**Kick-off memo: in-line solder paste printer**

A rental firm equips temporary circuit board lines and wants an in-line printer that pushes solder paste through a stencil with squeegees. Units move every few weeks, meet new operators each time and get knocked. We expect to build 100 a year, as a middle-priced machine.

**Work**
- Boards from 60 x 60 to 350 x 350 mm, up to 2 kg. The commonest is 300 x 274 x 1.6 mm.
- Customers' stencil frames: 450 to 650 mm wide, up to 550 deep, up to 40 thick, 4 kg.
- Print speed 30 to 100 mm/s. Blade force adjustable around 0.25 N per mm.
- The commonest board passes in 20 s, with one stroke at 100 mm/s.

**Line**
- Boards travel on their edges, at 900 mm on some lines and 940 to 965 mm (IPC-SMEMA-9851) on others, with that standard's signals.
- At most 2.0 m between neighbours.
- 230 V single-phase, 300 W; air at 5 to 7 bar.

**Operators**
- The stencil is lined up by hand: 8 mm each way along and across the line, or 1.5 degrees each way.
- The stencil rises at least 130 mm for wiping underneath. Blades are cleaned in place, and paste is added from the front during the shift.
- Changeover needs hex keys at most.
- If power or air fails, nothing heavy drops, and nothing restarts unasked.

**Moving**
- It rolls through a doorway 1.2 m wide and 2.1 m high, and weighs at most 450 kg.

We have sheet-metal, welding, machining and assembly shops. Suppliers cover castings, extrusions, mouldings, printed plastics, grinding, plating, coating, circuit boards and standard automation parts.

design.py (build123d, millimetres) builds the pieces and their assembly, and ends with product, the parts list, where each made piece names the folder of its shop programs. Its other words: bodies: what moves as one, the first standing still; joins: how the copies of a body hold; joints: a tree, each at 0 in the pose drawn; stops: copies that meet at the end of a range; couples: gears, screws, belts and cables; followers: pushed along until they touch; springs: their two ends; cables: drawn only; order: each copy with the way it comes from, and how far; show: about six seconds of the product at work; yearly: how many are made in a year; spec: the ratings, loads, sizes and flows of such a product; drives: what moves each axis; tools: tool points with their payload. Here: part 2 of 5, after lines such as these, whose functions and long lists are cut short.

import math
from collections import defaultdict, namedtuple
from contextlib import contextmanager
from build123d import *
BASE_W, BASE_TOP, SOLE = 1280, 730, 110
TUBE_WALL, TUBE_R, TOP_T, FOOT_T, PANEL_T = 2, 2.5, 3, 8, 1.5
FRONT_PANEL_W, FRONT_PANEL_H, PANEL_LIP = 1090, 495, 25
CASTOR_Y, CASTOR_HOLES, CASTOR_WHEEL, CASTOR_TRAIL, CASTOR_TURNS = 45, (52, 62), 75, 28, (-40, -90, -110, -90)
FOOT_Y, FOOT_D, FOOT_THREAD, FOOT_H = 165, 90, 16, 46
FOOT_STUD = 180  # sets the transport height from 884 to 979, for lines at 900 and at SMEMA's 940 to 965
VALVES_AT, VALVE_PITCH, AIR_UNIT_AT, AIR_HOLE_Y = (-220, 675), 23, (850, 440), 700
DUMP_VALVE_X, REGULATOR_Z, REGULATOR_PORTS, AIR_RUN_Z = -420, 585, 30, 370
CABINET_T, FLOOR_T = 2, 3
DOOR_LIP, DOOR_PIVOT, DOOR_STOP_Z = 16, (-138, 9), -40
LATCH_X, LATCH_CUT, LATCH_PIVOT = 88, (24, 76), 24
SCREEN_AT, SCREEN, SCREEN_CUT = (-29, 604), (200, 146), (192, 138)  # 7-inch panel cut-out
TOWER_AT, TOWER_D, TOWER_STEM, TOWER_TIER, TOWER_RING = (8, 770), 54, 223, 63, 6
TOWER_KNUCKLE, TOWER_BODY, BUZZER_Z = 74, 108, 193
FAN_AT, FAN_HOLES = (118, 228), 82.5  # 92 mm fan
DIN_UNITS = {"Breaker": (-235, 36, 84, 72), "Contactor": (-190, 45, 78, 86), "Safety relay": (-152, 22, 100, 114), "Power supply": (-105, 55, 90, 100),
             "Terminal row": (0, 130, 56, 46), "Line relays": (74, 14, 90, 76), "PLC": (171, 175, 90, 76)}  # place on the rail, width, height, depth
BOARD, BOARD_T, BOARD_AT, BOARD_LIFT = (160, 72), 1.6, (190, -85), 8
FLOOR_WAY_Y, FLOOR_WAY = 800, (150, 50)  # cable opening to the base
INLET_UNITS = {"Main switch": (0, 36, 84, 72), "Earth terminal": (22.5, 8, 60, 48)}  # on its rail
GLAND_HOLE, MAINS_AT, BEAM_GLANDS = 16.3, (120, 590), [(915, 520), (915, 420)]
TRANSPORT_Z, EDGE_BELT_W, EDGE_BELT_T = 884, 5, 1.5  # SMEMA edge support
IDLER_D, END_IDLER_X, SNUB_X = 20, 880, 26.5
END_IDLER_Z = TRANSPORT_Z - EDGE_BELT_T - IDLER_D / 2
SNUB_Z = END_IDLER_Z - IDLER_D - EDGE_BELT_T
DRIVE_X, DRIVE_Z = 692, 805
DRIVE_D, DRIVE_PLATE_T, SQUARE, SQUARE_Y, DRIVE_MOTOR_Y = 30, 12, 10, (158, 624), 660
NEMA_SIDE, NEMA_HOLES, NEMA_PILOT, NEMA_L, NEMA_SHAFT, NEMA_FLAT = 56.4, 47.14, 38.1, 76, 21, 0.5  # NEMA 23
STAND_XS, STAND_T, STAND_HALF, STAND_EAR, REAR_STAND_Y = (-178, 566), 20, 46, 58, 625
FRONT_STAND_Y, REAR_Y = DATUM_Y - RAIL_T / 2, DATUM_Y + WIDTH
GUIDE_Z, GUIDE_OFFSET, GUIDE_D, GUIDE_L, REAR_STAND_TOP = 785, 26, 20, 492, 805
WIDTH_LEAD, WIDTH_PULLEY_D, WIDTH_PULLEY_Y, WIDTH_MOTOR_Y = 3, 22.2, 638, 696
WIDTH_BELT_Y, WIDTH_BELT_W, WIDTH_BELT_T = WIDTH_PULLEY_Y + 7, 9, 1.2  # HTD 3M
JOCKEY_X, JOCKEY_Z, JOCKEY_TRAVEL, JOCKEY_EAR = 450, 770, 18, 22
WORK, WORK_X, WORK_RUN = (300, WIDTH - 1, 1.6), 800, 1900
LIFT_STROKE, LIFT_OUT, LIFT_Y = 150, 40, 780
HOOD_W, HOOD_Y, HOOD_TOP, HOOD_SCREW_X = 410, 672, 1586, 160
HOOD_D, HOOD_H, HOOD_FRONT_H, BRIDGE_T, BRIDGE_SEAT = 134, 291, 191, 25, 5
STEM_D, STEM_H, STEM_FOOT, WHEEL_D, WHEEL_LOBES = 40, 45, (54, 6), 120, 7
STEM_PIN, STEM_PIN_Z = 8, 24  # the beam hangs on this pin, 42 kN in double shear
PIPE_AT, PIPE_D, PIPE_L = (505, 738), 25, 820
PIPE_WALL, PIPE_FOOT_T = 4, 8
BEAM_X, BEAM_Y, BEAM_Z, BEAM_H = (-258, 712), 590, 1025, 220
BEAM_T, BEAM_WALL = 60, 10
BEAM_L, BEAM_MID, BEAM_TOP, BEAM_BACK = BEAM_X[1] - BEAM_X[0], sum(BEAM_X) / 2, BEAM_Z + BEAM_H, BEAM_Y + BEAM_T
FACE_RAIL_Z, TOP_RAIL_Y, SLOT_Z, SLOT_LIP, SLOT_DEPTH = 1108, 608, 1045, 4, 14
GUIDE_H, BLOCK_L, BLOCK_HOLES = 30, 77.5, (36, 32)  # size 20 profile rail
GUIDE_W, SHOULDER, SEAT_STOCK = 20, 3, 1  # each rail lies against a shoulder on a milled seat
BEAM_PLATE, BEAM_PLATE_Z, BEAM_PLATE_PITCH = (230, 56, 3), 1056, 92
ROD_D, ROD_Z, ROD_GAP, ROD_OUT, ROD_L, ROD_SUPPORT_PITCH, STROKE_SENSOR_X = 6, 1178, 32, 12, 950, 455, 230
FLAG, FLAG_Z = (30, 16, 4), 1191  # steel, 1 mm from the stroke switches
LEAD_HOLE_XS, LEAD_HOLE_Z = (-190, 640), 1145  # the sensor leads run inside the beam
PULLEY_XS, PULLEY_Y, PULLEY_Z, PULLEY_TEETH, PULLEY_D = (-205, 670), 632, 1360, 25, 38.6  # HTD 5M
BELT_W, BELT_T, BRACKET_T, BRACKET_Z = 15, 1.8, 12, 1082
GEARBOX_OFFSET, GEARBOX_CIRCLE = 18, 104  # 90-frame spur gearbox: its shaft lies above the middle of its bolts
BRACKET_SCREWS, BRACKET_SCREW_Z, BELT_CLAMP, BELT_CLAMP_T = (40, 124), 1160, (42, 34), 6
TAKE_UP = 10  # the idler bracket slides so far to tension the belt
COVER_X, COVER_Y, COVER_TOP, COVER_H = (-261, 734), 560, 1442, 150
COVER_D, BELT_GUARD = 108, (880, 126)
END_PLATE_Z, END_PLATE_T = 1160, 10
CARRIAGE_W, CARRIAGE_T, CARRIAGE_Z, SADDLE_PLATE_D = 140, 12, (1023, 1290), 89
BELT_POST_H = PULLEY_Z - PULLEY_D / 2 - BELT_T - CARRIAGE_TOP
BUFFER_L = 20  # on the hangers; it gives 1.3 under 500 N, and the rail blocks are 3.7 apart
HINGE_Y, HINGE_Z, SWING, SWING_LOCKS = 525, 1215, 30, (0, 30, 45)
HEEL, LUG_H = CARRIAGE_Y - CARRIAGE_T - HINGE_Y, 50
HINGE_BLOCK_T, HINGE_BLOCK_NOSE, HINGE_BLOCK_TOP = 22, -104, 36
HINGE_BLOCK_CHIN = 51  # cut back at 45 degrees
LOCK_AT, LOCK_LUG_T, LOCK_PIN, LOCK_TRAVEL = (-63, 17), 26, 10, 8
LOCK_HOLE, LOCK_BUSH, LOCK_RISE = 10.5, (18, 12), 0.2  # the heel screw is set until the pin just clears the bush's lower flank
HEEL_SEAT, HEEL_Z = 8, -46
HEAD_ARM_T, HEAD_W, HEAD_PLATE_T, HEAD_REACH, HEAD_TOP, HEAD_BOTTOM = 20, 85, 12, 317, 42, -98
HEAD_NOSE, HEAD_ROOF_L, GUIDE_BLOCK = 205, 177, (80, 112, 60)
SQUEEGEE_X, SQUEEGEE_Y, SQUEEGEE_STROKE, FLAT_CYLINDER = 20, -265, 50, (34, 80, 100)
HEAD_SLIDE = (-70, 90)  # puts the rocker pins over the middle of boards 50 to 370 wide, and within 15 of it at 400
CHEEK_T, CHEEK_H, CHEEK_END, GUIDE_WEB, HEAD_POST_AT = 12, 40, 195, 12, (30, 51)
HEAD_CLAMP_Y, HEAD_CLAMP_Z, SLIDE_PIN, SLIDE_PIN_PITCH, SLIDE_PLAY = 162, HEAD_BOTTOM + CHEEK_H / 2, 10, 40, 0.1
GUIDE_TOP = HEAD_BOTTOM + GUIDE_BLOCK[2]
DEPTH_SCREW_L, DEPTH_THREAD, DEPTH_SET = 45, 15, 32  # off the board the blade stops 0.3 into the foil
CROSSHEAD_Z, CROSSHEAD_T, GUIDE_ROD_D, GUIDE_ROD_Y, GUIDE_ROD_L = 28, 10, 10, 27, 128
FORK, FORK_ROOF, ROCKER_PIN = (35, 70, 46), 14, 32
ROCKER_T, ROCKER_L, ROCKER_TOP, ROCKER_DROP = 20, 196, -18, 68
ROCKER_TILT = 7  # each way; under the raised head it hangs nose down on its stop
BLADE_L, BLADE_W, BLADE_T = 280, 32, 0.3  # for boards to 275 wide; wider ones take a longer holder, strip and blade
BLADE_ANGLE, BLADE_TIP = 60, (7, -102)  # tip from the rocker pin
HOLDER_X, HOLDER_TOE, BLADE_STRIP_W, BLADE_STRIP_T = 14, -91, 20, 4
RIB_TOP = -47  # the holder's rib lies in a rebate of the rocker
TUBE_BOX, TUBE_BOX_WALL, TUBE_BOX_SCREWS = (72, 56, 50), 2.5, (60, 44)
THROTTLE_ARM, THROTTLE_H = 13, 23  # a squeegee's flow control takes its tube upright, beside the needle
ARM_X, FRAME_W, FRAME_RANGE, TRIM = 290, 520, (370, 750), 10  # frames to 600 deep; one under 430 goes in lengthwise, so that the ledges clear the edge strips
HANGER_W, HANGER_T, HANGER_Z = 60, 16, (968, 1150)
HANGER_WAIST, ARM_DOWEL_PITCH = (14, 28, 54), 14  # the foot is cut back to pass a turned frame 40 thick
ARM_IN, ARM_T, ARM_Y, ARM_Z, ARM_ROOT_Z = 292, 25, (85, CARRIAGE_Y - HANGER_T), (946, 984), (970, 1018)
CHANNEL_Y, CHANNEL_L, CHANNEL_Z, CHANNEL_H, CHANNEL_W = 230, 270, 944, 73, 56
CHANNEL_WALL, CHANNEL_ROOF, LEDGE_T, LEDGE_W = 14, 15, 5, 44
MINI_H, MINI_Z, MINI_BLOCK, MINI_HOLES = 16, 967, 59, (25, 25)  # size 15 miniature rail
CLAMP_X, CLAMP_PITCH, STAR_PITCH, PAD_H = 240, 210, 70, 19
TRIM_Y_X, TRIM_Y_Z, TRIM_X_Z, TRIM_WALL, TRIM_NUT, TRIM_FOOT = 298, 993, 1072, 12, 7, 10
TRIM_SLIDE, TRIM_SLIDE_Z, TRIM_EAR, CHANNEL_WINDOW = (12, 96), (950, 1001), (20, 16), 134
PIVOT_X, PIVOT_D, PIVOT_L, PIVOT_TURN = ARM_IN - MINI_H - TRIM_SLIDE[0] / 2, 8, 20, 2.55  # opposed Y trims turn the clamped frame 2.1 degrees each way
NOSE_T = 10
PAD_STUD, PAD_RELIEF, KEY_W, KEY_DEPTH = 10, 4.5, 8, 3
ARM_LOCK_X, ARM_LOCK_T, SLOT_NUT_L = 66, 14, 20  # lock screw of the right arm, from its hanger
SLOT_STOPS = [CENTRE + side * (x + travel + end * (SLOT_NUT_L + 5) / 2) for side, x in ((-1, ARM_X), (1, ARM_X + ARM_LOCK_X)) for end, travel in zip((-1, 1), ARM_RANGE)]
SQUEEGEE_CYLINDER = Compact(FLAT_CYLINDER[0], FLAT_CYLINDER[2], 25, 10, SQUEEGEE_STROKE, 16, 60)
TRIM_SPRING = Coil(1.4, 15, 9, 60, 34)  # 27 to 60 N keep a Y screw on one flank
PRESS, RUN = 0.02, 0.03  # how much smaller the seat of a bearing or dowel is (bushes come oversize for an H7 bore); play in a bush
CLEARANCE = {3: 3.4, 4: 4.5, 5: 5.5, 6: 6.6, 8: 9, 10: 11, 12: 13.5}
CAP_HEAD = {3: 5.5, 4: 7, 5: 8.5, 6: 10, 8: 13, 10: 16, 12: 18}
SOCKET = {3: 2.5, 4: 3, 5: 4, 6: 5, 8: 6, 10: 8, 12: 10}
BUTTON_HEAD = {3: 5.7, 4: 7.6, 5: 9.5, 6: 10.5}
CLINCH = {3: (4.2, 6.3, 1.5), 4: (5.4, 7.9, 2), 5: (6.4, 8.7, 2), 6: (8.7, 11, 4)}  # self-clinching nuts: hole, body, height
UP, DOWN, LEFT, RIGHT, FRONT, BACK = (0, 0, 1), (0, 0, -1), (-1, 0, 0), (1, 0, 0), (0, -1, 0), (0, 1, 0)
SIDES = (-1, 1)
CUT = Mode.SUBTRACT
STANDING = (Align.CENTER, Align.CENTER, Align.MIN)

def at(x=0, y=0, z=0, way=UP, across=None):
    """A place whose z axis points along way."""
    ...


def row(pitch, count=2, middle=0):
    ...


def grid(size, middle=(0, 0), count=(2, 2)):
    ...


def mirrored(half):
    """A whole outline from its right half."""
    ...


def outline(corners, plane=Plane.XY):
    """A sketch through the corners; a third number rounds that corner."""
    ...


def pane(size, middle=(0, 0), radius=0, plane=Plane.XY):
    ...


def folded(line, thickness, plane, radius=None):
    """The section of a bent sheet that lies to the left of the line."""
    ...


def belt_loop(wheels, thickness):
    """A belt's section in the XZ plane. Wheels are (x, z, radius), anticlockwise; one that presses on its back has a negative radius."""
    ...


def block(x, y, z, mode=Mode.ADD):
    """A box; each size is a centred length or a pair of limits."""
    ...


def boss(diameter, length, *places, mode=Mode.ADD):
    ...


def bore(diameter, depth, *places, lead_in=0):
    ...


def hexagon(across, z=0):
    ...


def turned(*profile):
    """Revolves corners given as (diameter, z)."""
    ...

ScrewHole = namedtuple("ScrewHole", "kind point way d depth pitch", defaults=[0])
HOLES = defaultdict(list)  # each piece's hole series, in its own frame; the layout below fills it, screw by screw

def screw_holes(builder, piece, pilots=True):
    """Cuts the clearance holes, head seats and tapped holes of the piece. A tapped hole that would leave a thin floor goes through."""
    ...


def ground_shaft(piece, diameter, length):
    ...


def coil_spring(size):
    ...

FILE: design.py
def make_hood():
    with BuildPart() as hood:
        extrude(folded([(HOOD_W / 2, PANEL_T), (HOOD_W / 2, HOOD_D), (-HOOD_W / 2, HOOD_D), (-HOOD_W / 2, PANEL_T)], PANEL_T, Plane.XY), amount=-HOOD_H)
        screw_holes(hood, "Hood")
    return hood.part


def make_hood_front():
    with BuildPart() as front:
        block(HOOD_W, (0, PANEL_T), (-HOOD_FRONT_H, 0))
        screw_holes(front, "Hood front")
    return front.part


def make_hose_pipe():
    with BuildPart() as pipe:
        boss(PIPE_D, PIPE_L)
        bore(PIPE_D - 2 * PIPE_WALL, PIPE_L)
    return pipe.part


def make_pipe_foot():
    with BuildPart() as foot:
        extrude(pane((70, 70), radius=6), amount=PIPE_FOOT_T)
        bore(PIPE_D - 2 * PIPE_WALL, PIPE_FOOT_T)
        screw_holes(foot, "Pipe foot")
    return foot.part


# Beam


def beam_section(stock=0):
    """Outline and voids (y, z) from the lower front edge, with the arms' T-slot. As extruded, the rail seats have stock."""
    z = SLOT_Z - BEAM_Z
    slot = [(0, z + 4), (SLOT_LIP, z + 4), (SLOT_LIP, z + 8.5), (SLOT_DEPTH, z + 8.5), (SLOT_DEPTH, z - 8.5), (SLOT_LIP, z - 8.5), (SLOT_LIP, z - 4), (0, z - 4)]
    relief = [(0, 66), (3, 63), (3, 57), (0, 54)]
    voids = [(24, BEAM_WALL, 40), (BEAM_WALL, 50, 95), (BEAM_WALL, 105, 150), (BEAM_WALL, 160, BEAM_H - BEAM_WALL)]
    back = BEAM_T - BEAM_WALL
    behind, under = TOP_RAIL_Y - BEAM_Y + GUIDE_W / 2, FACE_RAIL_Z - BEAM_Z - GUIDE_W / 2
    top = [(behind + SHOULDER, BEAM_H), (behind + SHOULDER, BEAM_H + SHOULDER), (behind - stock, BEAM_H + SHOULDER), (behind - stock, BEAM_H + stock), (0, BEAM_H + stock)]
    pad = [(0, under + GUIDE_W), (-stock, under + GUIDE_W)] if stock else []
    face = [*pad, (-stock, under + stock), (-SHOULDER, under + stock), (-SHOULDER, under - SHOULDER), (0, under - SHOULDER)]
    return ([(0, 0), (BEAM_T, 0), (BEAM_T, BEAM_H), *top, *face, *relief, *slot],
            [[(y + 3, a), (back - 3, a), (back, a + 3), (back, b - 3), (back - 3, b), (y + 3, b), (y, b - 3), (y, a + 3)] for y, a, b in voids])


def make_beam():
    skin, voids = beam_section()
    with BuildPart() as beam:
        extrude(outline(skin, Plane.YZ), amount=BEAM_L / 2, both=True)
        for void in voids:
            extrude(outline(void, Plane.YZ), amount=BEAM_L / 2, both=True, mode=CUT)
        bore(5 - PRESS, BEAM_WALL + 2, *[at(x - BEAM_MID, SLOT_DEPTH, SLOT_Z - BEAM_Z, BACK) for x in SLOT_STOPS], lead_in=0.3)
        for x, depth in zip(LEAD_HOLE_XS, (BEAM_T, 2 * BEAM_WALL)):
            bore(10, depth, at(x - BEAM_MID, 0, LEAD_HOLE_Z - BEAM_Z, BACK), lead_in=0.5)
        screw_holes(beam, "Beam")
    return beam.part


def make_beam_plate():
    with BuildPart() as plate:
        extrude(pane(BEAM_PLATE[:2], radius=2), amount=BEAM_PLATE[2])
        screw_holes(plate, "Beam plate")
    return plate.part


def make_motor_bracket():
    with BuildPart() as bracket:
        block(100, (0, BRACKET_T), (BRACKET_Z - PULLEY_Z, COVER_TOP - PANEL_T - PULLEY_Z))
        bore(36, BRACKET_T, at(0, BRACKET_T, 0, FRONT), lead_in=0.5)
        bore(10, BRACKET_T, at(LEAD_HOLE_XS[0] - PULLEY_XS[0], BRACKET_T, LEAD_HOLE_Z - PULLEY_Z, FRONT), lead_in=0.5)
        screw_holes(bracket, "Motor bracket")
    return bracket.part


def make_idler_bracket():
    with BuildPart() as bracket:
        block(76, (0, BRACKET_T), (BRACKET_Z - PULLEY_Z, COVER_TOP - PANEL_T - PULLEY_Z))
        with BuildSketch(Plane.XZ):  # slots to tension the belt
            with Locations(*grid(BRACKET_SCREWS, (0, BRACKET_SCREW_Z - PULLEY_Z))):
                SlotOverall(TAKE_UP + CLEARANCE[8], CLEARANCE[8])
        extrude(amount=-BRACKET_T, mode=CUT)
        screw_holes(bracket, "Idler bracket")
    return bracket.part


def make_beam_end_plate():
    with BuildPart() as plate:
        block((0, END_PLATE_T), BEAM_T - 10, (0, COVER_TOP - PANEL_T - END_PLATE_Z))
        screw_holes(plate, "Beam end plate")
    return plate.part


def make_beam_cover():
    length, relief = COVER_X[1] - COVER_X[0], 2 * PANEL_T + 0.5
    with BuildPart() as cover:
        extrude(folded([(COVER_D, -PANEL_LIP), (COVER_D, 0), (0, 0), (0, -COVER_H)], PANEL_T, Plane.YZ), amount=length - relief)
        extrude(folded([(0, 0), (length, 0), (length, COVER_D)], PANEL_T, Plane.XY.offset(-COVER_H)), amount=COVER_H - relief)
        screw_holes(cover, "Beam cover")
        with BuildSketch():  # this screw moves with the idler bracket
            with Locations((PULLEY_XS[1] - COVER_X[0], BEAM_BACK + BRACKET_T / 2 - COVER_Y)):
                SlotOverall(TAKE_UP + CLEARANCE[5] + 1, CLEARANCE[5])
        extrude(amount=-PANEL_T, mode=CUT)
    return cover.part


def make_belt_guard():
    """Closes the back of the beam cover beside the motor."""
    with BuildPart() as guard:
        extrude(pane(BELT_GUARD, (-BELT_GUARD[0] / 2, -BELT_GUARD[1] / 2), 3, Plane.XZ), amount=PANEL_T)
    return guard.part


def make_sensor_flag():
    with BuildPart() as flag:
        block(*FLAG[:2], (0, FLAG[2]))
        screw_holes(flag, "Sensor flag")
    return flag.part


def rod_block(piece, depth):
    with BuildPart() as clamp:
        block(16, depth, ROD_GAP + 22)
        bore(ROD_D + 0.1, 16, *[at(-8, 0, z, RIGHT) for z in row(ROD_GAP)], lead_in=0.3)
        screw_holes(clamp, piece)
    return clamp.part


def make_rod_support():
    return rod_block("Rod support", (-8, ROD_OUT))


def make_sensor_slide():
    return rod_block("Sensor slide", (-7, 8))


def make_sensor_rod():
    with BuildPart() as rod:
        boss(ROD_D, ROD_L)
    return rod.part


def make_carriage_plate():
    with BuildPart() as plate:
        block(CARRIAGE_W, (-CARRIAGE_T, 0), (0, CARRIAGE_Z[1] - CARRIAGE_Z[0]))
        screw_holes(plate, "Carriage plate")
    return plate.part


def make_carriage_top():
    with BuildPart() as plate:
        block(CARRIAGE_W, (0, SADDLE_PLATE_D), (-CARRIAGE_T, 0))
        screw_holes(plate, "Carriage top")
    return plate.part


def make_belt_post():
    with BuildPart() as post:
        block(*BELT_CLAMP, (0, BELT_POST_H))
        screw_holes(post, "Belt post")
    return post.part


def make_belt_clamp():
    with BuildPart() as clamp:
        block(*BELT_CLAMP, (0, BELT_CLAMP_T))
        for x in row(5, 5):  # grooves for the belt's teeth
            block((x - 1.6, x + 1.6), BELT_CLAMP[1], (0, 2.2), CUT)
        screw_holes(clamp, "Belt clamp")
    return clamp.part


# Head


def lug(piece, thickness, nose):
    with BuildPart() as plate:
        extrude(outline([(HEEL, -LUG_H / 2), (HEEL, LUG_H / 2), *nose], Plane.YZ), amount=thickness / 2, both=True)
        bore(12 - PRESS, thickness, at(-thickness / 2, way=RIGHT), lead_in=0.5)
        screw_holes(plate, piece)
    return plate.part


def make_lock_lug():
    y, z = LOCK_AT
    return lug("Lock lug", LOCK_LUG_T, [(y - 17, z + 17, 12), (y - 17, z - 14, 12), (-14, -LUG_H / 2, 12)])


def make_hinge_block():
    """Steadies the head arm from the left; its chin slopes to clear the squeegees' slide."""
    nose, top, sole = HINGE_BLOCK_NOSE, HINGE_BLOCK_TOP, -LUG_H / 2
    return lug("Hinge block", HINGE_BLOCK_T, [(0, top, 4), (nose, top, 3), (nose, sole + HINGE_BLOCK_CHIN, 3), (nose + HINGE_BLOCK_CHIN, sole, 4)])


def make_head_arm():
    """The heel screw lands on the carriage with the head down, the sloping back with it right up. The squeegees slide along its slot."""
    back, rear, top = HEEL / math.cos(math.radians(SWING_LOCKS[-1])), HEEL - 3, HEAD_TOP - 1
    with BuildPart() as arm:
        extrude(outline([(rear, HEAD_BOTTOM, 4), (rear, HEEL_Z - 22), (HEEL_SEAT, HEEL_Z - 12, 9), (HEEL_SEAT, HEEL_Z + 12, 9), (rear, HEEL_Z + 24), (rear, 8), (back - 30, 30), (back - top, top),
                         (-HEAD_NOSE, top, 4), (-HEAD_NOSE, HEAD_BOTTOM, 4)], Plane.YZ), amount=HEAD_ARM_T / 2, both=True)
        with BuildSketch(Plane.YZ):
            with Locations((SQUEEGEE_Y + HEAD_CLAMP_Y + sum(HEAD_SLIDE) / 2, HEAD_CLAMP_Z)):
                SlotCenterToCenter(HEAD_SLIDE[1] - HEAD_SLIDE[0] + SLIDE_PIN_PITCH, SLIDE_PIN + SLIDE_PLAY)
        extrude(amount=HEAD_ARM_T / 2, both=True, mode=CUT)
        bore(16, HEAD_ARM_T, at(HEAD_ARM_T / 2, way=LEFT), lead_in=0.5)
        bore(LOCK_BUSH[0], HEAD_ARM_T, Pos(Z=LOCK_RISE) * at(HEAD_ARM_T / 2, *LOCK_AT, LEFT), lead_in=0.5)
        bore(LOCK_HOLE, HEAD_ARM_T, *[Rot(X=angle) * Pos(Z=(LOCK_PIN - LOCK_HOLE) / 2) * at(HEAD_ARM_T / 2, *LOCK_AT, LEFT) for angle in SWING_LOCKS[1:]], lead_in=0.5)
        screw_holes(arm, "Head arm")
    return arm.part


def make_head_roof():
    with BuildPart() as roof:
        block(HEAD_W, (-HEAD_REACH - SQUEEGEE_Y, HEAD_ROOF_L - HEAD_REACH - SQUEEGEE_Y), (0, HEAD_PLATE_T))
        bore(12, HEAD_PLATE_T, *[at(x) for x in row(2 * SQUEEGEE_X)])
        screw_holes(roof, "Head roof")
    return roof.part


def make_head_face():
    with BuildPart() as face:
        block(HEAD_W, (-HEAD_PLATE_T, 0), (HEAD_BOTTOM, HEAD_TOP + HEAD_PLATE_T))
        screw_holes(face, "Head face")
    return face.part


def make_guide_block():
    """Guides both squeegees. Its two cheeks straddle the head arm, and a star screw draws them shut on it."""
    front, gap, cheek = -HEAD_REACH - SQUEEGEE_Y, (HEAD_ARM_T + SLIDE_PLAY) / 2, HEAD_ARM_T / 2 + CHEEK_T
    half, back, pins = GUIDE_BLOCK[0] / 2, front + GUIDE_BLOCK[1], row(SLIDE_PIN_PITCH, 2, HEAD_CLAMP_Y)
    with BuildPart() as guide:
        extrude(outline(mirrored([(half, front), (half, back, 3), (cheek, back, 8.5), (cheek, CHEEK_END), (gap + 1, CHEEK_END), (gap, CHEEK_END - 3), (gap, front + GUIDE_WEB, 8.5)]),
                        Plane.XY.offset(HEAD_BOTTOM)), amount=GUIDE_BLOCK[2])
        block(GUIDE_BLOCK[0], (back + 10, CHEEK_END), (HEAD_BOTTOM + CHEEK_H, GUIDE_TOP), CUT)  # passes under the lugs
        bore(14, GUIDE_BLOCK[2], *[at(x, y, GUIDE_TOP, DOWN) for x, y in grid((2 * SQUEEGEE_X, 2 * GUIDE_ROD_Y))], lead_in=0.5)
        bore(8, GUIDE_BLOCK[2] - DEPTH_THREAD, *[at(x, 0, HEAD_BOTTOM) for x in row(2 * SQUEEGEE_X)])  # frees the depth screws
        bore(SLIDE_PIN - PRESS, CHEEK_T, *[at(cheek, y, HEAD_CLAMP_Z, LEFT) for y in pins], lead_in=0.5)
        screw_holes(guide, "Guide block")
    return guide.part


def make_crosshead():
    with BuildPart() as bar:
        block(18, 2 * GUIDE_ROD_Y + 18, (0, CROSSHEAD_T))
        screw_holes(bar, "Crosshead")
    return bar.part


def make_guide_rod():
    return ground_shaft("Guide rod", GUIDE_ROD_D, GUIDE_ROD_L)


def make_fork():
    with BuildPart() as fork:
        block(FORK[0], FORK[1], (-FORK[2], 0))
        block(ROCKER_T, FORK[1], (-FORK[2], -FORK_ROOF), CUT)
        bore(8 - PRESS, FORK[0], at(FORK[0] / 2, 0, -ROCKER_PIN, LEFT), lead_in=0.5)
        screw_holes(fork, "Fork")
    return fork.part


def make_rocker():
    """The corners of its crown stop it on the fork."""
    tilt, tongue = math.radians(ROCKER_TILT), FORK[1] / 2 - 4
    crown = (ROCKER_PIN - FORK_ROOF - tongue * math.sin(tilt)) / math.cos(tilt)
    with BuildPart() as rocker:
        extrude(outline(mirrored([(ROCKER_L / 2, -ROCKER_DROP), (ROCKER_L / 2, ROCKER_TOP, 4), (tongue, ROCKER_TOP, 8.5), (tongue, crown)]), Plane.YZ), amount=ROCKER_T / 2 - 0.1, both=True)
        block((-ROCKER_T, 0), ROCKER_L, (-ROCKER_DROP, RIB_TOP + 1), CUT)
        bore(10, ROCKER_T, at(ROCKER_T / 2 - 0.1, way=LEFT), lead_in=0.5)
        screw_holes(rocker, "Rocker")
    return rocker.part


def holder_section():
    """Corners (x, z) from the rocker pin; the slope is the blade's seat, and the shoulder bears under the rocker."""
    (x, z), inner, slope = BLADE_TIP, 0.1 - ROCKER_T / 2, math.tan(math.radians(BLADE_ANGLE))
    return [(inner, RIB_TOP), (0, RIB_TOP), (0, -ROCKER_DROP), (HOLDER_X, -ROCKER_DROP), (HOLDER_X, HOLDER_TOE + 3), (HOLDER_X - 3, HOLDER_TOE),
            (x - (HOLDER_TOE - z) / slope, HOLDER_TOE), (inner, z + (x - inner) * slope)]


def make_blade_holder():
    with BuildPart() as holder:
        extrude(outline(holder_section(), Plane.XZ), amount=BLADE_L / 2, both=True)
        for side in SIDES:
            block(4 * HOLDER_X, (side * ROCKER_L / 2, side * BLADE_L / 2), (-ROCKER_DROP, 0), CUT)
        screw_holes(holder, "Blade holder")
    return holder.part


def make_blade(stock=0):
    with BuildPart() as blade:
        block((-BLADE_W, stock), BLADE_L, (-BLADE_T, 0))
        screw_holes(blade, "Blade")
    return blade.part


def make_blade_strip():
    with BuildPart() as strip:
        block(BLADE_STRIP_W, BLADE_L, (-BLADE_STRIP_T, 0))
        screw_holes(strip, "Blade strip")
    return strip.part


def make_tube_box():
    """Covers the cylinders' ports and takes the conduit."""
    with BuildPart() as box:
        extrude(pane(TUBE_BOX[:2], radius=3), amount=TUBE_BOX[2])
        extrude(pane([size - 2 * TUBE_BOX_WALL for size in TUBE_BOX[:2]], radius=1), amount=TUBE_BOX[2] - TUBE_BOX_WALL, mode=CUT)
        boss(10, TUBE_BOX[2], *[at(x, y) for x, y in grid(TUBE_BOX_SCREWS)])
        bore(GLAND_HOLE, TUBE_BOX[2])
        screw_holes(box, "Tube box")
    return box.part


# Stencil arms


def arm_dowels(side, y):
    """Places (x, y, z) of the dowels between arm and hanger, in the arm's frame."""
    return [(side * x, ARM_Y[1] - ARM_Y[0] + y, sum(ARM_ROOT_Z) / 2 - MINI_Z) for x in row(ARM_DOWEL_PITCH, 2, ARM_T / 2)]


def hanger(piece, side):
    half, top, (waist, low, high) = HANGER_W / 2, HANGER_Z[1] - HANGER_Z[0], HANGER_WAIST
    corners = [(half, 0), (half, top, 14), (-half, top, 14), (-half, high), (-waist, low, 10), (-waist, 0)]
    inner, outer = [(x + side * (ARM_IN - ARM_X), z + MINI_Z - HANGER_Z[0]) for x, _, z in arm_dowels(side, 0)]
    with BuildPart() as plate:
        extrude(outline([(side * c[0], *c[1:]) for c in corners][::side], Plane.XZ), amount=HANGER_T)
        bore(5, HANGER_T, at(outer[0], -HANGER_T, outer[1], BACK), lead_in=0.3)
        with BuildSketch(Plane.XZ):  # the second dowel only stops the arm from turning
            with Locations(inner):
                SlotOverall(7, 5)
        extrude(amount=HANGER_T, mode=CUT)
        if side > 0:
            bore(6 - PRESS, HANGER_T, at(0, 0, SLOT_Z - HANGER_Z[0], FRONT), lead_in=0.3)
        screw_holes(plate, piece)
    return plate.part


def make_left_hanger():
    return hanger("Left hanger", -1)


def make_right_hanger():
    return hanger("Right hanger", 1)


def trim_stop(side):
    """Where the dowel that ends the slide's way back enters the arm, in the arm's frame."""
    return at(side * (ARM_T - TRIM_FOOT / 2 - 1), CHANNEL_Y - ARM_Y[0] + TRIM_EAR[0] / 2 + TRIM + 2.5, ARM_Z[1] - MINI_Z, DOWN)


def stencil_arm(piece, side):
    length, crank = ARM_Y[1] - ARM_Y[0], CHANNEL_L + 50
    with BuildPart() as arm:
        corners = [(0, ARM_Z[0]), (crank - 40, ARM_Z[0]), (crank, ARM_ROOT_Z[0], 20), (length, ARM_ROOT_Z[0]), (length, ARM_ROOT_Z[1]), (crank - 25, ARM_ROOT_Z[1] - 6, 20), (crank - 110, ARM_Z[1], 20), (0, ARM_Z[1])]
        extrude(outline([(c[0], c[1] - MINI_Z, *c[2:]) for c in corners], Plane.YZ), amount=side * ARM_T)
        bore(5 - PRESS, 14, trim_stop(side), *[at(*spot, FRONT) for spot in arm_dowels(side, 0)], lead_in=0.3)
        screw_holes(arm, piece)
    return arm.part


def make_left_arm():
    return stencil_arm("Left arm", -1)


def make_right_arm():
    return stencil_arm("Right arm", 1)


def channel(piece, side):
    """Hangs on its slide, which stands in a window of its wall, and turns on it."""
    sill, lintel = TRIM_SLIDE_Z[0] - 0.5 - CHANNEL_Z, TRIM_SLIDE_Z[1] - CHANNEL_Z
    with BuildPart() as holder:
        block((0, -side * CHANNEL_W), CHANNEL_L, (0, CHANNEL_H))
        block((-side * CHANNEL_WALL, -side * CHANNEL_W), CHANNEL_L, (LEDGE_T, CHANNEL_H - CHANNEL_ROOF), CUT)
        block((-side * LEDGE_W, -side * CHANNEL_W), CHANNEL_L, (0, LEDGE_T), CUT)
        extrude(pane((CHANNEL_WINDOW, lintel - sill), (0, (sill + lintel) / 2), 6.5, Plane.YZ), amount=-side * CHANNEL_WALL, mode=CUT)
        bore(PIVOT_D, CHANNEL_H - lintel, at(-side * TRIM_SLIDE[0] / 2, 0, CHANNEL_H, DOWN), lead_in=0.3)
        bore(12, CHANNEL_ROOF, *[at(side * (CLAMP_X - ARM_IN + MINI_H), y, CHANNEL_H, DOWN) for y in row(CLAMP_PITCH)])
        screw_holes(holder, piece)
    return holder.part


def make_left_channel():
    return channel("Left channel", -1)


def make_right_channel():
    return channel("Right channel", 1)


def make_arm_nose():
    with BuildPart() as nose:
        block((1 - MINI_H, ARM_T), (-NOSE_T, 0), ARM_Z[1] - ARM_Z[0])
        screw_holes(nose, "Arm nose")
    return nose.part


def make_trim_slide():
    """Rides on two rail blocks and carries the channel's pivot; the Y screw runs in its ear."""
    with BuildPart() as slide:
        block(*TRIM_SLIDE, (TRIM_SLIDE_Z[0] - TRIM_SLIDE_Z[1], 0))
        block((0, ARM_IN + ARM_T - PIVOT_X), TRIM_EAR[0], (-TRIM_EAR[1], 0))
        screw_holes(slide, "Trim slide")
    return slide.part


def make_trim_block():
    """Holds a thumb screw; its foot is the slide's front stop."""
    height = 2 * (TRIM_Y_Z - ARM_Z[1])
    with BuildPart() as holder:
        block((-2, ARM_T), (-TRIM_WALL, 0), height)
        block((ARM_T - TRIM_FOOT, ARM_T), (0, TRIM_SPRING.fitted_length - TRIM), height)
        screw_holes(holder, "Trim block")
    return holder.part


def make_trim_spring():
    return coil_spring(TRIM_SPRING)


def make_lock_block():
    with BuildPart() as spacer:
        block(50, (0, GUIDE_H), 30)
        block(50, (GUIDE_H - KEY_DEPTH, GUIDE_H), KEY_W, CUT)  # takes the slot nut's tongue
        screw_holes(spacer, "Lock block")
    return spacer.part


def make_arm_lock():
    """Locks in the beam's slot and holds the X thumb screw; the hanger's pin runs in its tongue."""
    start = HANGER_W / 2 + TRIM + TRIM_NUT + 1
    with BuildPart() as lock:
        block((-22, ARM_LOCK_X + 12), (-ARM_LOCK_T, 0), (-15, 37))
        block((start, start + TRIM_WALL), (-GUIDE_H - HANGER_T, 0), (17, 37))
        block((-22, ARM_LOCK_X + 12), (-KEY_DEPTH, 0), KEY_W, CUT)  # takes the slot nut's tongue
        with BuildSketch(Plane.XZ):
            SlotOverall(2 * TRIM + 6, 7)
        extrude(amount=ARM_LOCK_T, mode=CUT)
        screw_holes(lock, "Arm lock")
    return lock.part


def make_clamp_pad():
    with BuildPart() as pad:
        turned((0, 0), (21, 0), (22, 0.5), (22, 5), (11, 5), (11, PAD_H), (PAD_RELIEF, PAD_H), (PAD_RELIEF, PAD_H + 2), (6, PAD_H + 2),
               (6, PAD_H + PAD_STUD - 0.7), (4.6, PAD_H + PAD_STUD), (0, PAD_H + PAD_STUD))
    return pad.part


# Bought: fasteners


def shank(d, length):
    return [(0, -length), (0.76 * d, -length), (d, 0.12 * d - length)]


def make_cap_screw(d, length):
    with BuildPart() as screw:
        turned(*shank(d, length), (d, 0), (CAP_HEAD[d], 0), (CAP_HEAD[d], d), (0, d))
        extrude(hexagon(SOCKET[d], d), amount=-0.55 * d, mode=CUT)
    return screw.part


def make_button_screw(d, length):
    head, high = BUTTON_HEAD[d], 0.55 * d
    with BuildPart() as screw:
        turned(*shank(d, length), (d, 0), (head, 0), (0.9 * head, 0.45 * high), (0.5 * head, high), (0, high))
        extrude(hexagon(0.62 * d, high), amount=-0.6 * high, mode=CUT)
    return screw.part


def make_countersunk_screw(d, length):
    with BuildPart() as screw:
        turned(*shank(d, length), (d, -0.62 * d), (2.24 * d, 0), (0, 0))
        extrude(hexagon(0.62 * d), amount=-0.44 * d, mode=CUT)
    return screw.part


def make_set_screw(d, length):
    with BuildPart() as screw:
        turned(*shank(d, length), (d, 0), (0, 0))
        extrude(hexagon(d / 2), amount=-d / 2, mode=CUT)
    return screw.part


def make_hexagon_screw(d, length, across, high):
    with BuildPart() as screw:
        turned(*shank(d, length), (d, 0), (0, 0))
        extrude(hexagon(across), amount=high)
    return screw.part


def make_shoulder_screw(shoulder, length, d, threaded, head, high):
    with BuildPart() as screw:
        turned(*shank(d, length + threaded), (d, -length), (shoulder - RUN, -length), (shoulder - RUN, 0), (head, 0), (head, high), (0, high))
        extrude(hexagon(shoulder / 2, high), amount=-0.6 * high, mode=CUT)
    return screw.part


def make_thumb_screw(length):
    with BuildPart() as screw:
        turned(*shank(6, length), (6, 0), (11, 0), (11, 5), (16, 5), (16, 15), (14, 16), (0, 16))
    return screw.part


def make_star_screw(across, d, length):
    high = 0.62 * across
    with BuildPart() as knob:
        turned(*shank(d, length), (d, 0), (0.42 * across, 0), (0.42 * across, 0.45 * high), (across, 0.6 * high), (across, high, 3), (0, high))
        bore(0.3 * across, high, *PolarLocations(0.56 * across, 7).locations)
    return knob.part


def make_nut(d, across, high):
    with BuildPart() as nut:
        extrude(hexagon(across), amount=high)
        bore(d, high)
    return nut.part


def make_trim_nut():
    with BuildPart() as nut:
        extrude(hexagon(10), amount=5.2)
        turned((0, 5.2), (9.4, 5.2), (8, TRIM_NUT), (0, TRIM_NUT))
        bore(6, TRIM_NUT)
    return nut.part


def make_dome_nut():
    with BuildPart() as nut:
        extrude(hexagon(18), amount=9.6)
        turned((0, 9.6), (17.1, 9.6), (17.1, 24, 8), (0, 24))
        bore(12, 14.4)
    return nut.part


def make_rivet_nut():
    with BuildPart() as nut:
        turned((5.2, 0), (9.2, 0), (7, -1.1), (7, -11.6), (6.2, -12), (5, -12), (5, -5), (5.2, -5))
    return nut.part


def make_clinch_nut(d):
    neck, body, high = CLINCH[d]
    with BuildPart() as nut:
        turned((d, -0.9), (neck, -0.9), (neck, 0), (body, 0), (body, high), (d, high))
    return nut.part

def make_slot_nut():
    with BuildPart() as nut:
        block(SLOT_NUT_L, (0, 7), 16)
        block(SLOT_NUT_L, (-SLOT_LIP - 2, 0), KEY_W - 0.2)
        screw_holes(nut, "Slot nut", False)
    return nut.part


def make_dowel(d, length):
    with BuildPart() as pin:
        boss(d, length)
        chamfer(pin.edges().filter_by(GeomType.CIRCLE), 0.5)
    return pin.part


def make_ring(inside, outside, length, flange=0, piece=None):
    """A bush, washer, collar or bearing ring."""
    with BuildPart() as ring:
        boss(outside, length)
        if flange:
            boss(flange, 0.98, at(way=DOWN))
        bore(inside, length + 1, at(z=-1))
        screw_holes(ring, piece, False)
    return ring.part


def make_gland(hole):
    with BuildPart() as gland:
        turned((0, -8), (16, -8), (16, 5.5), (21, 5.5), (21, 20), (16, 25), (0, 25))
        extrude(hexagon(19), amount=3.5)
        bore(hole, 33, at(z=-8))
    return gland.part


def make_grommet(hole, sheet):
    inner, outer = hole - 6, hole + 5
    with BuildPart() as grommet:
        turned((inner, -2), (hole, -2), (hole + 3, 0), (hole, 0), (hole, sheet), (outer, sheet), (outer, sheet + 2), (inner, sheet + 2))
    return grommet.part


def make_edge_trim():
    with BuildPart() as trim:
        for grown, z, high, mode in ((3, -2, 2, Mode.ADD), (0, 0, FLOOR_T, Mode.ADD), (3, FLOOR_T, 2, Mode.ADD), (-2, -2, FLOOR_T + 4, CUT)):
            extrude(pane([size + 2 * grown for size in FLOOR_WAY], radius=10 + grown, plane=Plane.XY.offset(z)), amount=high, mode=mode)
    return trim.part


def make_earth_lug():
    with BuildPart() as lug:
        boss(10, 0.8)
        block(5, (0, 10), (0, 0.8))
        boss(4.8, 10, at(0, 8, 2.5, BACK))
        bore(5.3, 0.8)
    return lug.part


def make_mains_plug():
    with BuildPart() as plug:
        extrude(pane((36, 30), radius=9), amount=-28)
        turned((0, -28), (20, -28), (11, -55), (0, -55))
        with PolarLocations(9, 3, 90):  # GB 1002 blades
            Box(6.4, 1.5, 18, align=STANDING)
    return plug.part


def make_line_socket():
    with BuildPart() as socket:
        extrude(pane((36.5, 36.5), radius=4), amount=2.4)
        turned((0, -14), (27, -14), (27, 14), (23, 14), (23, 9), (0, 9))
        bore(2, 6, *[at(x, y, 9, DOWN) for y, count in zip(row(4, 4), (3, 4, 4, 3)) for x in row(4, count)])
        screw_holes(socket, "Line socket", False)
    return socket.part


def make_air_distributor():
    with BuildPart() as distributor:
        block(76, (0, 24), 24)
        boss(10, 8, *[at(x, 16, -12, DOWN) for x in row(14, 4)])
        boss(18, 8, at(y=24, way=BACK))
        screw_holes(distributor, "Air distributor", False)
    return distributor.part


# Bought: feet, guides and drives


def make_castor_plate():
    with BuildPart() as plate:
        extrude(pane((68, 78), radius=6), amount=-3)
        turned((0, -3), (44, -3), (52, -12), (0, -12))
        boss(10, 22, at(way=DOWN))
        boss(16, 2, at(z=-20.2, way=DOWN))
        screw_holes(plate, "Castor plate", False)
    return plate.part


def castor_axle(y=0):
    return at(-CASTOR_TRAIL, y, CASTOR_WHEEL / 2 - SOLE, BACK)


def make_castor_fork():
    axle = CASTOR_WHEEL / 2 - SOLE
    with BuildPart() as fork:
        extrude(outline([(26, -16), (-28, -16), (-CASTOR_TRAIL - 15, axle - 12, 10), (-CASTOR_TRAIL + 8, axle - 12, 10), (26, -28)], Plane.XZ), amount=20, both=True)
        block(200, 34, (-SOLE, -20), CUT)
        boss(54, 4, at(z=-16.1))
        bore(10.2, 10, at(z=-21))
        boss(10, 40, castor_axle(-20))
        boss(17, 5, castor_axle(20), castor_axle(-25))
    return fork.part


def make_castor_wheel():
    with BuildPart() as wheel:
        half = [(10.2, 16.8), (24, 16.8), (28, 10), (54, 10), (58, 15), (CASTOR_WHEEL, 15, 4)]
        turned(*half, *[(c[0], -c[1], *c[2:]) for c in half[::-1]])
    return wheel.part


def make_levelling_foot():
    with BuildPart() as foot:
        turned((0, 0), (FOOT_D, 0), (FOOT_D, 24, 6), (34, 34), (30, FOOT_H), (FOOT_THREAD, FOOT_H), (FOOT_THREAD, FOOT_H + FOOT_STUD), (0, FOOT_H + FOOT_STUD))
    return foot.part


def track(width, high, play=0):
    w = width / 2 + play
    return outline(mirrored([(w, -play), (w, 0.45 * high), (w - width / 8, 0.58 * high), (w - width / 8, 0.68 * high), (w, 0.8 * high), (w, high + play)]), Plane.YZ)


def make_guide_rail(piece, width, high, length):
    with BuildPart() as rail:
        extrude(track(width, high), amount=length / 2, both=True)
        screw_holes(rail, piece, False)
    return rail.part


def make_rail_block(piece, width, high, size):
    with BuildPart() as runner:
        block(0.66 * size[0], size[1], (4.5, size[2]))
        block(size[0], size[1] - 1, (4.5, size[2] - 1))
        extrude(track(width, high, 0.05), amount=size[0], both=True, mode=CUT)
        screw_holes(runner, piece, False)
    return runner.part


def make_flanged(piece, size, play=RUN):
    """The flange stands on z = 0 and the body goes down."""
    with BuildPart() as bush:
        turned((size.bore + play, size.thick), (size.flange, size.thick), (size.flange, 0), (size.body, 0), (size.body, size.thick - size.length), (size.bore + play, size.thick - size.length))
        screw_holes(bush, piece, False)
    return bush.part


def make_height_screw():
    """Drawn from the top of the wheel's stem."""
    with BuildPart() as screw:
        boss(20, HOOD_TOP + STEM_H - BASE_TOP + 4, at(way=DOWN))
        block(14, 14, (0, 40))
        boss(12, 55)
        bore(STEM_PIN, 20, at(-10, 0, STEM_PIN_Z - STEM_H, RIGHT))
    return screw.part


def make_handwheel():
    with BuildPart() as wheel:
        turned((0, 0), (36, 0), (44, 14), (WHEEL_D, 21, 4), (WHEEL_D, 48, 6), (WHEEL_D - 30, 48, 4), (WHEEL_D - 36, 28), (40, 26), (34, 43), (0, 43))
        block(14.1, 14.1, (0, 41), CUT)
        bore(12.5, 43)
        bore(0.3 * WHEEL_D, 48, *PolarLocations(0.58 * WHEEL_D, WHEEL_LOBES, 90).locations)
    return wheel.part


def make_width_screw():
    length = REAR_STAND_Y - FRONT_STAND_Y - STAND_T
    with BuildPart() as screw:
        turned((0, -7), (8, -7), (8, 0), (12, 0), (12, length), (8, length), (8, length + 57), (0, length + 57))
    return screw.part


def make_toothed_pulley(piece, diameter, teeth, width, hole, hub=0, key=0):
    pitch = math.pi * diameter / teeth
    with BuildPart() as pulley:
        boss(diameter, width + 5)
        bore(0.62 * pitch, width + 5, *PolarLocations(diameter / 2 - 0.1 * pitch, teeth).locations)
        boss(diameter + 6, 1.5, at(), at(z=width + 3.5))
        if hub:
            boss(diameter - 4, width + 5 + hub)
        bore(hole, width + 5 + hub)
        if key:
            block((0, hole / 2 + 0.46 * key), key, (0, width + 5), CUT)
        screw_holes(pulley, piece, False)
    return pulley.part


def make_idler_sleeve():
    with BuildPart() as sleeve:
        turned((10.2, -1), (20, -1), (20, 6), (26, 6), (26, 14), (20, 14), (20, BEAM_BACK - PULLEY_Y + 10), (10.2, BEAM_BACK - PULLEY_Y + 10))
    return sleeve.part


def make_traverse_idler():
    with BuildPart() as idler:
        add(make_toothed_pulley(None, PULLEY_D, PULLEY_TEETH, BELT_W, 20.1))
        bore(26.1, 8.1, at(z=5.95))
    return idler.part


def make_belt(wheels, width, thickness):
    with BuildPart() as belt:
        extrude(belt_loop(wheels, thickness), amount=width / 2, both=True)
    return belt.part


def make_edge_belt():
    r = IDLER_D / 2
    return make_belt([(-END_IDLER_X, END_IDLER_Z - DRIVE_Z, r), (DRIVE_X - SNUB_X, SNUB_Z - DRIVE_Z, -r), (DRIVE_X, 0, DRIVE_D / 2), (DRIVE_X + SNUB_X, SNUB_Z - DRIVE_Z, -r),
                      (END_IDLER_X, END_IDLER_Z - DRIVE_Z, r)], EDGE_BELT_W, EDGE_BELT_T)


def make_width_belt():
    first, second = ((x - STAND_XS[0], 0, WIDTH_PULLEY_D / 2) for x in STAND_XS)
    return make_belt([first, (JOCKEY_X - STAND_XS[0] + GUIDE_OFFSET, JOCKEY_Z - GUIDE_Z, -11), second], WIDTH_BELT_W, WIDTH_BELT_T)


def make_stepper():
    half = NEMA_SIDE / 2
    with BuildPart() as motor:
        extrude(pane((NEMA_SIDE, NEMA_SIDE), radius=4), amount=-5)
        extrude(outline(mirrored([(18, -half), (18, -18, 4), (half, -18), (half, 18), (18, 18, 4), (18, half)])), amount=-NEMA_L)
        boss(NEMA_PILOT, 1.6)
        block((half, half + 7), 16, (2 - NEMA_L, 12 - NEMA_L))  # plug
        bore(8.1, 54, at(z=-52))
        bore(30.4, 36.2, at(z=-46.1))
        screw_holes(motor, "Stepper", False)
    return motor.part


def make_stepper_rotor():
    with BuildPart() as rotor:
        turned((0, -51), (8, -51), (8, -46), (30, -46), (30, -10), (8, -10), (8, NEMA_SHAFT - 0.5), (7, NEMA_SHAFT), (0, NEMA_SHAFT))
        block((4 - NEMA_FLAT, 4), 8, (NEMA_SHAFT - 15, NEMA_SHAFT), CUT)
    return rotor.part


def make_gearmotor():
    with BuildPart() as motor:
        extrude(pane((90, 90), radius=7), amount=-72)
        turned((0, -72), (88, -72), (88, -150), (90, -150), (90, -190, 8), (0, -190))
        boss(36, 5, at(y=GEARBOX_OFFSET))
        block(54, (-72, -40), (-140, -84))  # terminal box
        bore(15.1, 55, at(0, GEARBOX_OFFSET, -50))
        bore(40.4, 20.2, at(0, GEARBOX_OFFSET, -35.1))
        screw_holes(motor, "Gearmotor", False)
    return motor.part


def make_gearmotor_shaft():
    with BuildPart() as shaft:
        turned((0, -49), (15, -49), (15, -35), (40, -35), (40, -15), (15, -15), (15, 41), (13, 42), (0, 42))
        block((0, 9.5), 5, (16, 41))
    return shaft.part


def make_compact_cylinder(piece, size):
    with BuildPart() as body:
        extrude(pane((size.side, size.side), radius=size.side / 9), amount=-size.length)
        for side in SIDES:  # sensor grooves
            block(4, (side * size.side / 2, side * (size.side / 2 - 3)), (-size.length, 0), CUT)
        bore(size.bore, size.stroke + 8, at(z=-12, way=DOWN))
        bore(size.rod + 0.1, 12, at(way=DOWN))
        screw_holes(body, piece, False)
    return body.part


def make_piston(piece, size):
    with BuildPart() as rod:
        boss(size.rod, size.out + size.stroke + 12, at(z=size.out, way=DOWN))
        boss(size.bore - 0.1, 8, at(z=-size.stroke - 12, way=DOWN))
        screw_holes(rod, piece, False)
    return rod.part


def make_squeegee_cylinder():
    size = SQUEEGEE_CYLINDER
    with BuildPart() as body:
        extrude(pane(FLAT_CYLINDER[:2], radius=2), amount=-size.length)
        for side in SIDES:  # sensor grooves
            for y in row(36):
                block((side * size.side / 2, side * (size.side / 2 - 3)), (y - 2, y + 2), (-size.length, 0), CUT)
        bore(size.bore, size.stroke + 8, at(z=-12, way=DOWN))
        bore(size.rod + 0.1, 12, at(way=DOWN))
        bore(4.5, 6, *[at(x, side * FLAT_CYLINDER[1] / 2, z, (0, -side, 0)) for side in SIDES for x, z in grid((20, size.length - 12), (0, -size.length / 2))])  # spare mounting holes
        screw_holes(body, "Squeegee cylinder", False)
    return body.part


def make_lift_cylinder():
    length = 121 + LIFT_STROKE  # ISO 15552
    with BuildPart() as body:
        extrude(pane((70, 70), radius=14), amount=-length)
        for z in (0, 40 - length):
            extrude(pane((75, 75), radius=6, plane=Plane.XY.offset(z)), amount=-40)
        for z in (-70, 50 - length):  # reed switches
            block(8, (34, 42), (z, z + 22))
        boss(45, 27)
        bore(63, LIFT_STROKE + 30, at(z=-45, way=DOWN))
        bore(20.1, 72, at(z=-45))
        screw_holes(body, "Lift cylinder", False)
    return body.part


def make_lift_piston():
    """Drawn from the rod's shoulder."""
    top = -82 - LIFT_STROKE
    with BuildPart() as rod:
        turned((0, 32), (16, 32), (16, 0), (20, 0), (20, top), (62.9, top), (62.9, top - 30), (0, top - 30))
    return rod.part


def make_air_fitting(thread, body, tee=False):
    with BuildPart() as fitting:
        boss(thread, 0.4 * body, at(way=DOWN))
        extrude(hexagon(max(body, thread + 2)), amount=0.4 * body)
        boss(body, 1.6 * body)
        boss(0.9 * body, (3 if tee else 1.5) * body, at(1.5 * body, 0, body, LEFT))
    return fitting.part


def make_buffer():
    with BuildPart() as buffer:
        turned(*shank(5, 10), (5, 0), (16, 0), (16, BUFFER_L, 2), (0, BUFFER_L))
    return buffer.part


def make_plunger_body():
    with BuildPart() as body:
        boss(16, LOCK_LUG_T, at(way=DOWN))
        extrude(hexagon(19), amount=8)
        bore(LOCK_PIN, LOCK_LUG_T + 8, at(z=-LOCK_LUG_T))
        bore(12.4, LOCK_TRAVEL + 3, at(z=-12))
    return body.part


def make_plunger_pin():
    d, tip = LOCK_PIN - RUN, -LOCK_LUG_T - LOCK_TRAVEL
    with BuildPart() as pin:
        turned((0, tip), (d - 1.6, tip), (d, tip + 0.8), (d, -12), (12.2, -12), (12.2, -9), (d, -9), (d, 8), (19, 8), (19, 17), (31, 25), (31, 37, 6), (0, 37))
    return pin.part


def make_valve_manifold():
    with BuildPart() as valves:
        block(170, (0, 24), 70)
        for x in row(VALVE_PITCH, 6):
            block((x - 11, x + 11), (24, 56), (-32, 32))
            block((x - 10, x + 10), (26, 54), (-85, -32))  # one or two coils
            boss(13, 14, *[at(x, 56, z, BACK) for z in row(20)])
        block(140, (26, 54), (-97, -85))  # plug rail
        boss(14, 16, at(-85, 12, 0, LEFT))
        boss(12, 16, at(85, 12, 0, RIGHT))  # feeds the squeegees' own gallery
        screw_holes(valves, "Valve manifold", False)
    return valves.part


def make_air_unit():
    with BuildPart() as unit:
        block((0, 3), 90, (-20, 50))
        block((3, 48), 84, 40)
        boss(34, 80, *[at(27, y, -20, DOWN) for y in row(42)])
        boss(28, 42, at(27, 12, 20))
        boss(38, 18, at(48, 20, 0, RIGHT))  # gauge
        boss(14, 116, at(27, -58, 0, BACK))
        block((9, 45), (42, 74), 34)  # lockable shut-off valve
        boss(26, 22, at(27, 58, 17))
        screw_holes(unit, "Air unit", False)
    return unit.part


def make_dump_valve():
    with BuildPart() as valve:
        block(60, (0, 3), 70)
        block(50, (3, 43), 36)
        block(24, (14, 42), (-70, -18))  # coil and plug
        boss(14, 82, at(-41, 12, 0, RIGHT))
        boss(12, 14, at(12, 43, 0, BACK))  # branch to the squeegee regulator
        boss(16, 30, at(-12, 43, 0, BACK))  # silencer
        block((-40, -26), (3, 33), (-50, 0))  # pressure switch on the inlet
        screw_holes(valve, "Dump valve", False)
    return valve.part


def make_squeegee_regulator():
    with BuildPart() as regulator:
        block((0, 3), 76, 44)
        block((3, 45), 42, 44)
        boss(30, 42, at(24, 0, 22))  # locking knob
        boss(40, 18, at(45, way=RIGHT))  # gauge
        boss(12, 16, *[at(27, -21, z, FRONT) for z in row(REGULATOR_PORTS)])
        screw_holes(regulator, "Squeegee regulator", False)
    return regulator.part


# Bought: controls


def make_board_sensor(piece, drop):
    with BuildPart() as sensor:
        block(32, (0, 18), (-drop, 8))
        boss(7, 1, at(0, 13, 8))
        screw_holes(sensor, piece, False)
    return sensor.part


def make_proximity_switch():
    with BuildPart() as sensor:
        block(8, (-21, 5), (0, 6))
        screw_holes(sensor, "Proximity switch", False)
    return sensor.part


def make_touch_panel():
    with BuildPart() as panel:
        extrude(pane(SCREEN, radius=4), amount=6)
        block(SCREEN_CUT[0] - 1, SCREEN_CUT[1] - 1, (-28, 0))
        block(155, 88, (5, 6), CUT)
        screw_holes(panel, "Touch panel", False)
    return panel.part


def make_touch_glass():
    with BuildPart() as glass:
        block(155, 88, (5, 5.8))
    return glass.part


def make_panel_clip():
    with BuildPart() as clip:
        block(12, (-6, 14), (-30, -28))
        block(12, (10, 14), (-28, -CABINET_T))
        screw_holes(clip, "Panel clip", False)
    return clip.part


def make_button_body():
    with BuildPart() as body:
        turned((0, -16), (22, -16), (22, 0), (30, 0), (30, 9), (28, 11), (23, 11), (23, 2), (10.2, 2), (10.2, -4), (14.2, -4), (14.2, -10), (0, -10))
    return body.part


def make_button_cap(mushroom=False):
    crown = [(22.8, 16), (40, 16), (40, 27, 7), (0, 29)] if mushroom else [(22.8, 12, 1), (0, 12)]
    with BuildPart() as cap:
        turned((0, -6), (14, -6), (14, -4), (10, -4), (10, 6), (22.8, 6), *crown)
    return cap.part


def make_button_contacts():
    with BuildPart() as contacts:
        boss(30, 8, at(way=DOWN))
        block(36, 30, (-46, -8))
        bore(22, 16, at(way=DOWN))
    return contacts.part


def make_tower_stem():
    with BuildPart() as stem:
        turned((16, -6), (19.5, -6), (19.5, 0), (70, 0), (70, 8), (44, 12), (40, 36), (24, 48), (24, TOWER_BODY), (TOWER_D - 4, TOWER_BODY), (TOWER_D, TOWER_BODY + 3),
               (TOWER_D, TOWER_STEM), (0, TOWER_STEM), (0, 30), (16, 30))
        boss(44, 40, at(-20, 0, TOWER_KNUCKLE, RIGHT))
        for side in SIDES:
            block((side * 13, side * 20), 30, (TOWER_KNUCKLE, TOWER_BODY))
            for z in row(6, 4, BUZZER_Z):  # the buzzer's slots
                block((side * 3, side * 16), (-TOWER_D / 2, 9 - TOWER_D / 2), (z - 1.5, z + 1.5), CUT)
        screw_holes(stem, "Tower stem", False)
    return stem.part


def make_tower_lens():
    with BuildPart() as lens:
        boss(TOWER_D, TOWER_TIER - TOWER_RING)
        chamfer(lens.edges().filter_by(GeomType.CIRCLE), 1)
    return lens.part


def make_tower_cap():
    with BuildPart() as cap:
        turned((0, 0), (TOWER_D, 0), (TOWER_D, 9, 7), (0, 9))
    return cap.part


def make_fan():
    with BuildPart() as fan:
        extrude(pane((92, 92), radius=5), amount=25)
        bore(86, 25)
        boss(36, 25)
        with Locations((0, 0, 12)):
            with PolarLocations(30, 7):
                Box(28, 20, 1.5, rotation=(40, 0, 0))
        screw_holes(fan, "Fan", False)
    return fan.part


def make_fan_guard():
    with BuildPart() as guard:
        with BuildSketch():
            for radius in (45, 37, 29, 21, 13):
                Circle(radius)
                Circle(radius - 2, mode=CUT)
            for angle in (45, -45):
                Rectangle(116, 2, rotation=angle)
            with GridLocations(FAN_HOLES, FAN_HOLES, 2, 2):
                Circle(4.5)
        extrude(amount=2)
        screw_holes(guard, "Fan guard", False)
    return guard.part


def make_latch_housing():
    with BuildPart() as housing:
        extrude(pane((30, 86), radius=2), amount=2.5)
        block(LATCH_CUT[0] - 1, LATCH_CUT[1] - 1, (-11, 0))
        bore(8.1, 14, at(0, LATCH_PIVOT, -11))
        screw_holes(housing, "Latch housing", False)
    return housing.part


def make_latch_button():
    with BuildPart() as button:
        extrude(pane((19, 19), (0, -20), 2), amount=2)
    return button.part


def make_latch_lever():
    with BuildPart() as lever:
        extrude(pane((20, 44), (0, -8), 2, Plane.XY.offset(2.6)), amount=2.4)
        boss(8, DOOR_LIP + 3, at(z=-DOOR_LIP))
        screw_holes(lever, "Latch lever", False)
    return lever.part


def make_latch_cam():
    with BuildPart() as cam:
        extrude(pane((84, 18), (33, 0), 6), amount=-3)
        boss(14, 4.9)
        bore(8, 4.9)
        screw_holes(cam, "Latch cam", False)
    return cam.part


def make_latch_bracket():
    with BuildPart() as bracket:
        block(32, 20, (-13, -PANEL_T))
        block(27, 20, (-11, 0), CUT)
        screw_holes(bracket, "Latch bracket", False)
    return bracket.part


def make_din_rail(piece, length):
    with BuildPart() as rail:
        extrude(outline(mirrored([(13.5, 0), (13.5, 6.5), (17.5, 6.5), (17.5, 7.5), (12.5, 7.5), (12.5, 1)]), Plane.YZ), amount=length / 2, both=True)
        screw_holes(rail, piece, False)
    return rail.part


def make_din_unit(piece):
    _, width, height, depth = {**DIN_UNITS, **INLET_UNITS}[piece]
    with BuildPart() as unit:
        block(width, height, (3, depth - 16))
        block(width, height - 30, (3, depth))
        block(width, 33.8, (3, 7.5), CUT)
        for side in SIDES:  # frees the catches
            block(width, (side * 18.5, side * 21), (3, 20), CUT)
        block(width, 35, (6.5, 7.5), CUT)
        bore(5, 4, *[at(x, y, depth - 16, DOWN) for x, y in grid((10, height - 14), count=(max(width // 10, 1), 2))])  # terminals
    return unit.part


def make_motor_drive(piece, size):
    width, height, depth = size
    with BuildPart() as drive:
        block(width, height, (0, 4))
        block(width, height - 22, (0, depth))
        for x in row(8, width // 8 - 1):  # heat sink
            block((x - 2.5, x + 2.5), height, (6, 22), CUT)
        block(width - 14, (-10, 35), (depth, depth + 6))
        screw_holes(drive, piece, False)
    return drive.part


def make_board_post():
    with BuildPart() as post:
        extrude(hexagon(5.5), amount=BOARD_LIFT)
        boss(3, 5, at(way=DOWN))
        screw_holes(post, "Board post", False)
    return post.part


def make_circuit_board():
    with BuildPart() as board:
        extrude(pane(WORK[:2], radius=2), amount=WORK[2])
    return board.part


def make_air_stud():
    with BuildPart() as fitting:
        turned((2, -4), (5, -4), (5, 0), (8, 0), (8, 10), (2, 10))
    return fitting.part


def make_air_throttle():
    """Meters the air that leaves a squeegee cylinder."""
    with BuildPart() as throttle:
        turned((0, -4), (5, -4), (5, 0), (9.5, 0), (9.5, 12), (5, 12), (5, 25), (0, 25))  # body and needle
        extrude(hexagon(8, 12), amount=4)
        boss(7, THROTTLE_ARM, at(z=7, way=RIGHT))
        boss(9, THROTTLE_H - 2, at(THROTTLE_ARM, 0, 2))  # push-in sleeve; it swivels about the body
    return throttle.part


# Layout: every copy with its body, its fastening and its turn in the order of assembly

PLACES, BODY, JOINS, GROUPS, ORDER, SCREWS = defaultdict(list), {}, [], [], [[]], {}
JOINTS, STOPS, COUPLES, FOLLOWERS, DRIVES, TOOLS, SPRINGS = [], [], [], [], [], [], []
STANDARD = {"Cap": "ISO4762", "Button": "ISO7380", "Countersunk": "ISO10642", "Set": "ISO4026"}
WORLD = Location()


def point(place, p=(0, 0, 0)):
    return tuple(round(v, 4) + 0 for v in (place * Pos(*p)).position)


def heading(place, way):
    return tuple(round(v, 6) + 0 for v in (place * Pos(*way)).position - place.position)


def piece_of(copy):
    return copy.rpartition("-")[0]


def place_of(copy):
    return PLACES[piece_of(copy)][int(copy.rpartition("-")[2]) - 1]


def new(piece, body, place):
    PLACES[piece].append(place)
    copy = f"{piece}-{len(PLACES[piece])}"
    BODY[copy] = body
    return copy


def step(copies, side=None, travel=60, **more):
    ORDER[-1].append({"put": list(copies), **({"from": side, "travel": travel} if side else {}), **more})


def put(piece, body, place, side=None, travel=60, join=None, **more):
    """Adds one copy, which comes from that side; join is a kind and the copies that it is joined to."""
    copy = new(piece, body, place)
    step([copy], side, travel, **more)
    if join:
        JOINS.extend([copy, other, join[0]] for other in join[1:])
    return copy


def unit(place, side, travel, *parts):
    """Adds a bought unit; its parts are (piece, body)."""
    copies = [new(piece, body, place) for piece, body in parts]
    step(copies, side, travel)
    return copies


@contextmanager
def aside(name, side, travel, **more):
    """A sub-assembly that is built on the bench."""
    ORDER.append([])
    yield
    GROUPS.append({"group": name, "steps": ORDER.pop()})
    step(["@" + name], side, travel, **more)


def hole(copy, kind, start, way, d, depth, pitch=0):
    own = place_of(copy).inverse()
    entry = ScrewHole(kind, tuple(round(v, 3) + 0 for v in point(own, start)), tuple(round(v, 5) + 0 for v in heading(own, way)), d, round(depth, 3), pitch)
    holes = HOLES[piece_of(copy)]
    if not any(h.kind == kind and math.dist(h.point, entry.point) + math.dist(h.way, entry.way) < 0.01 for h in holes):
        holes.append(entry)
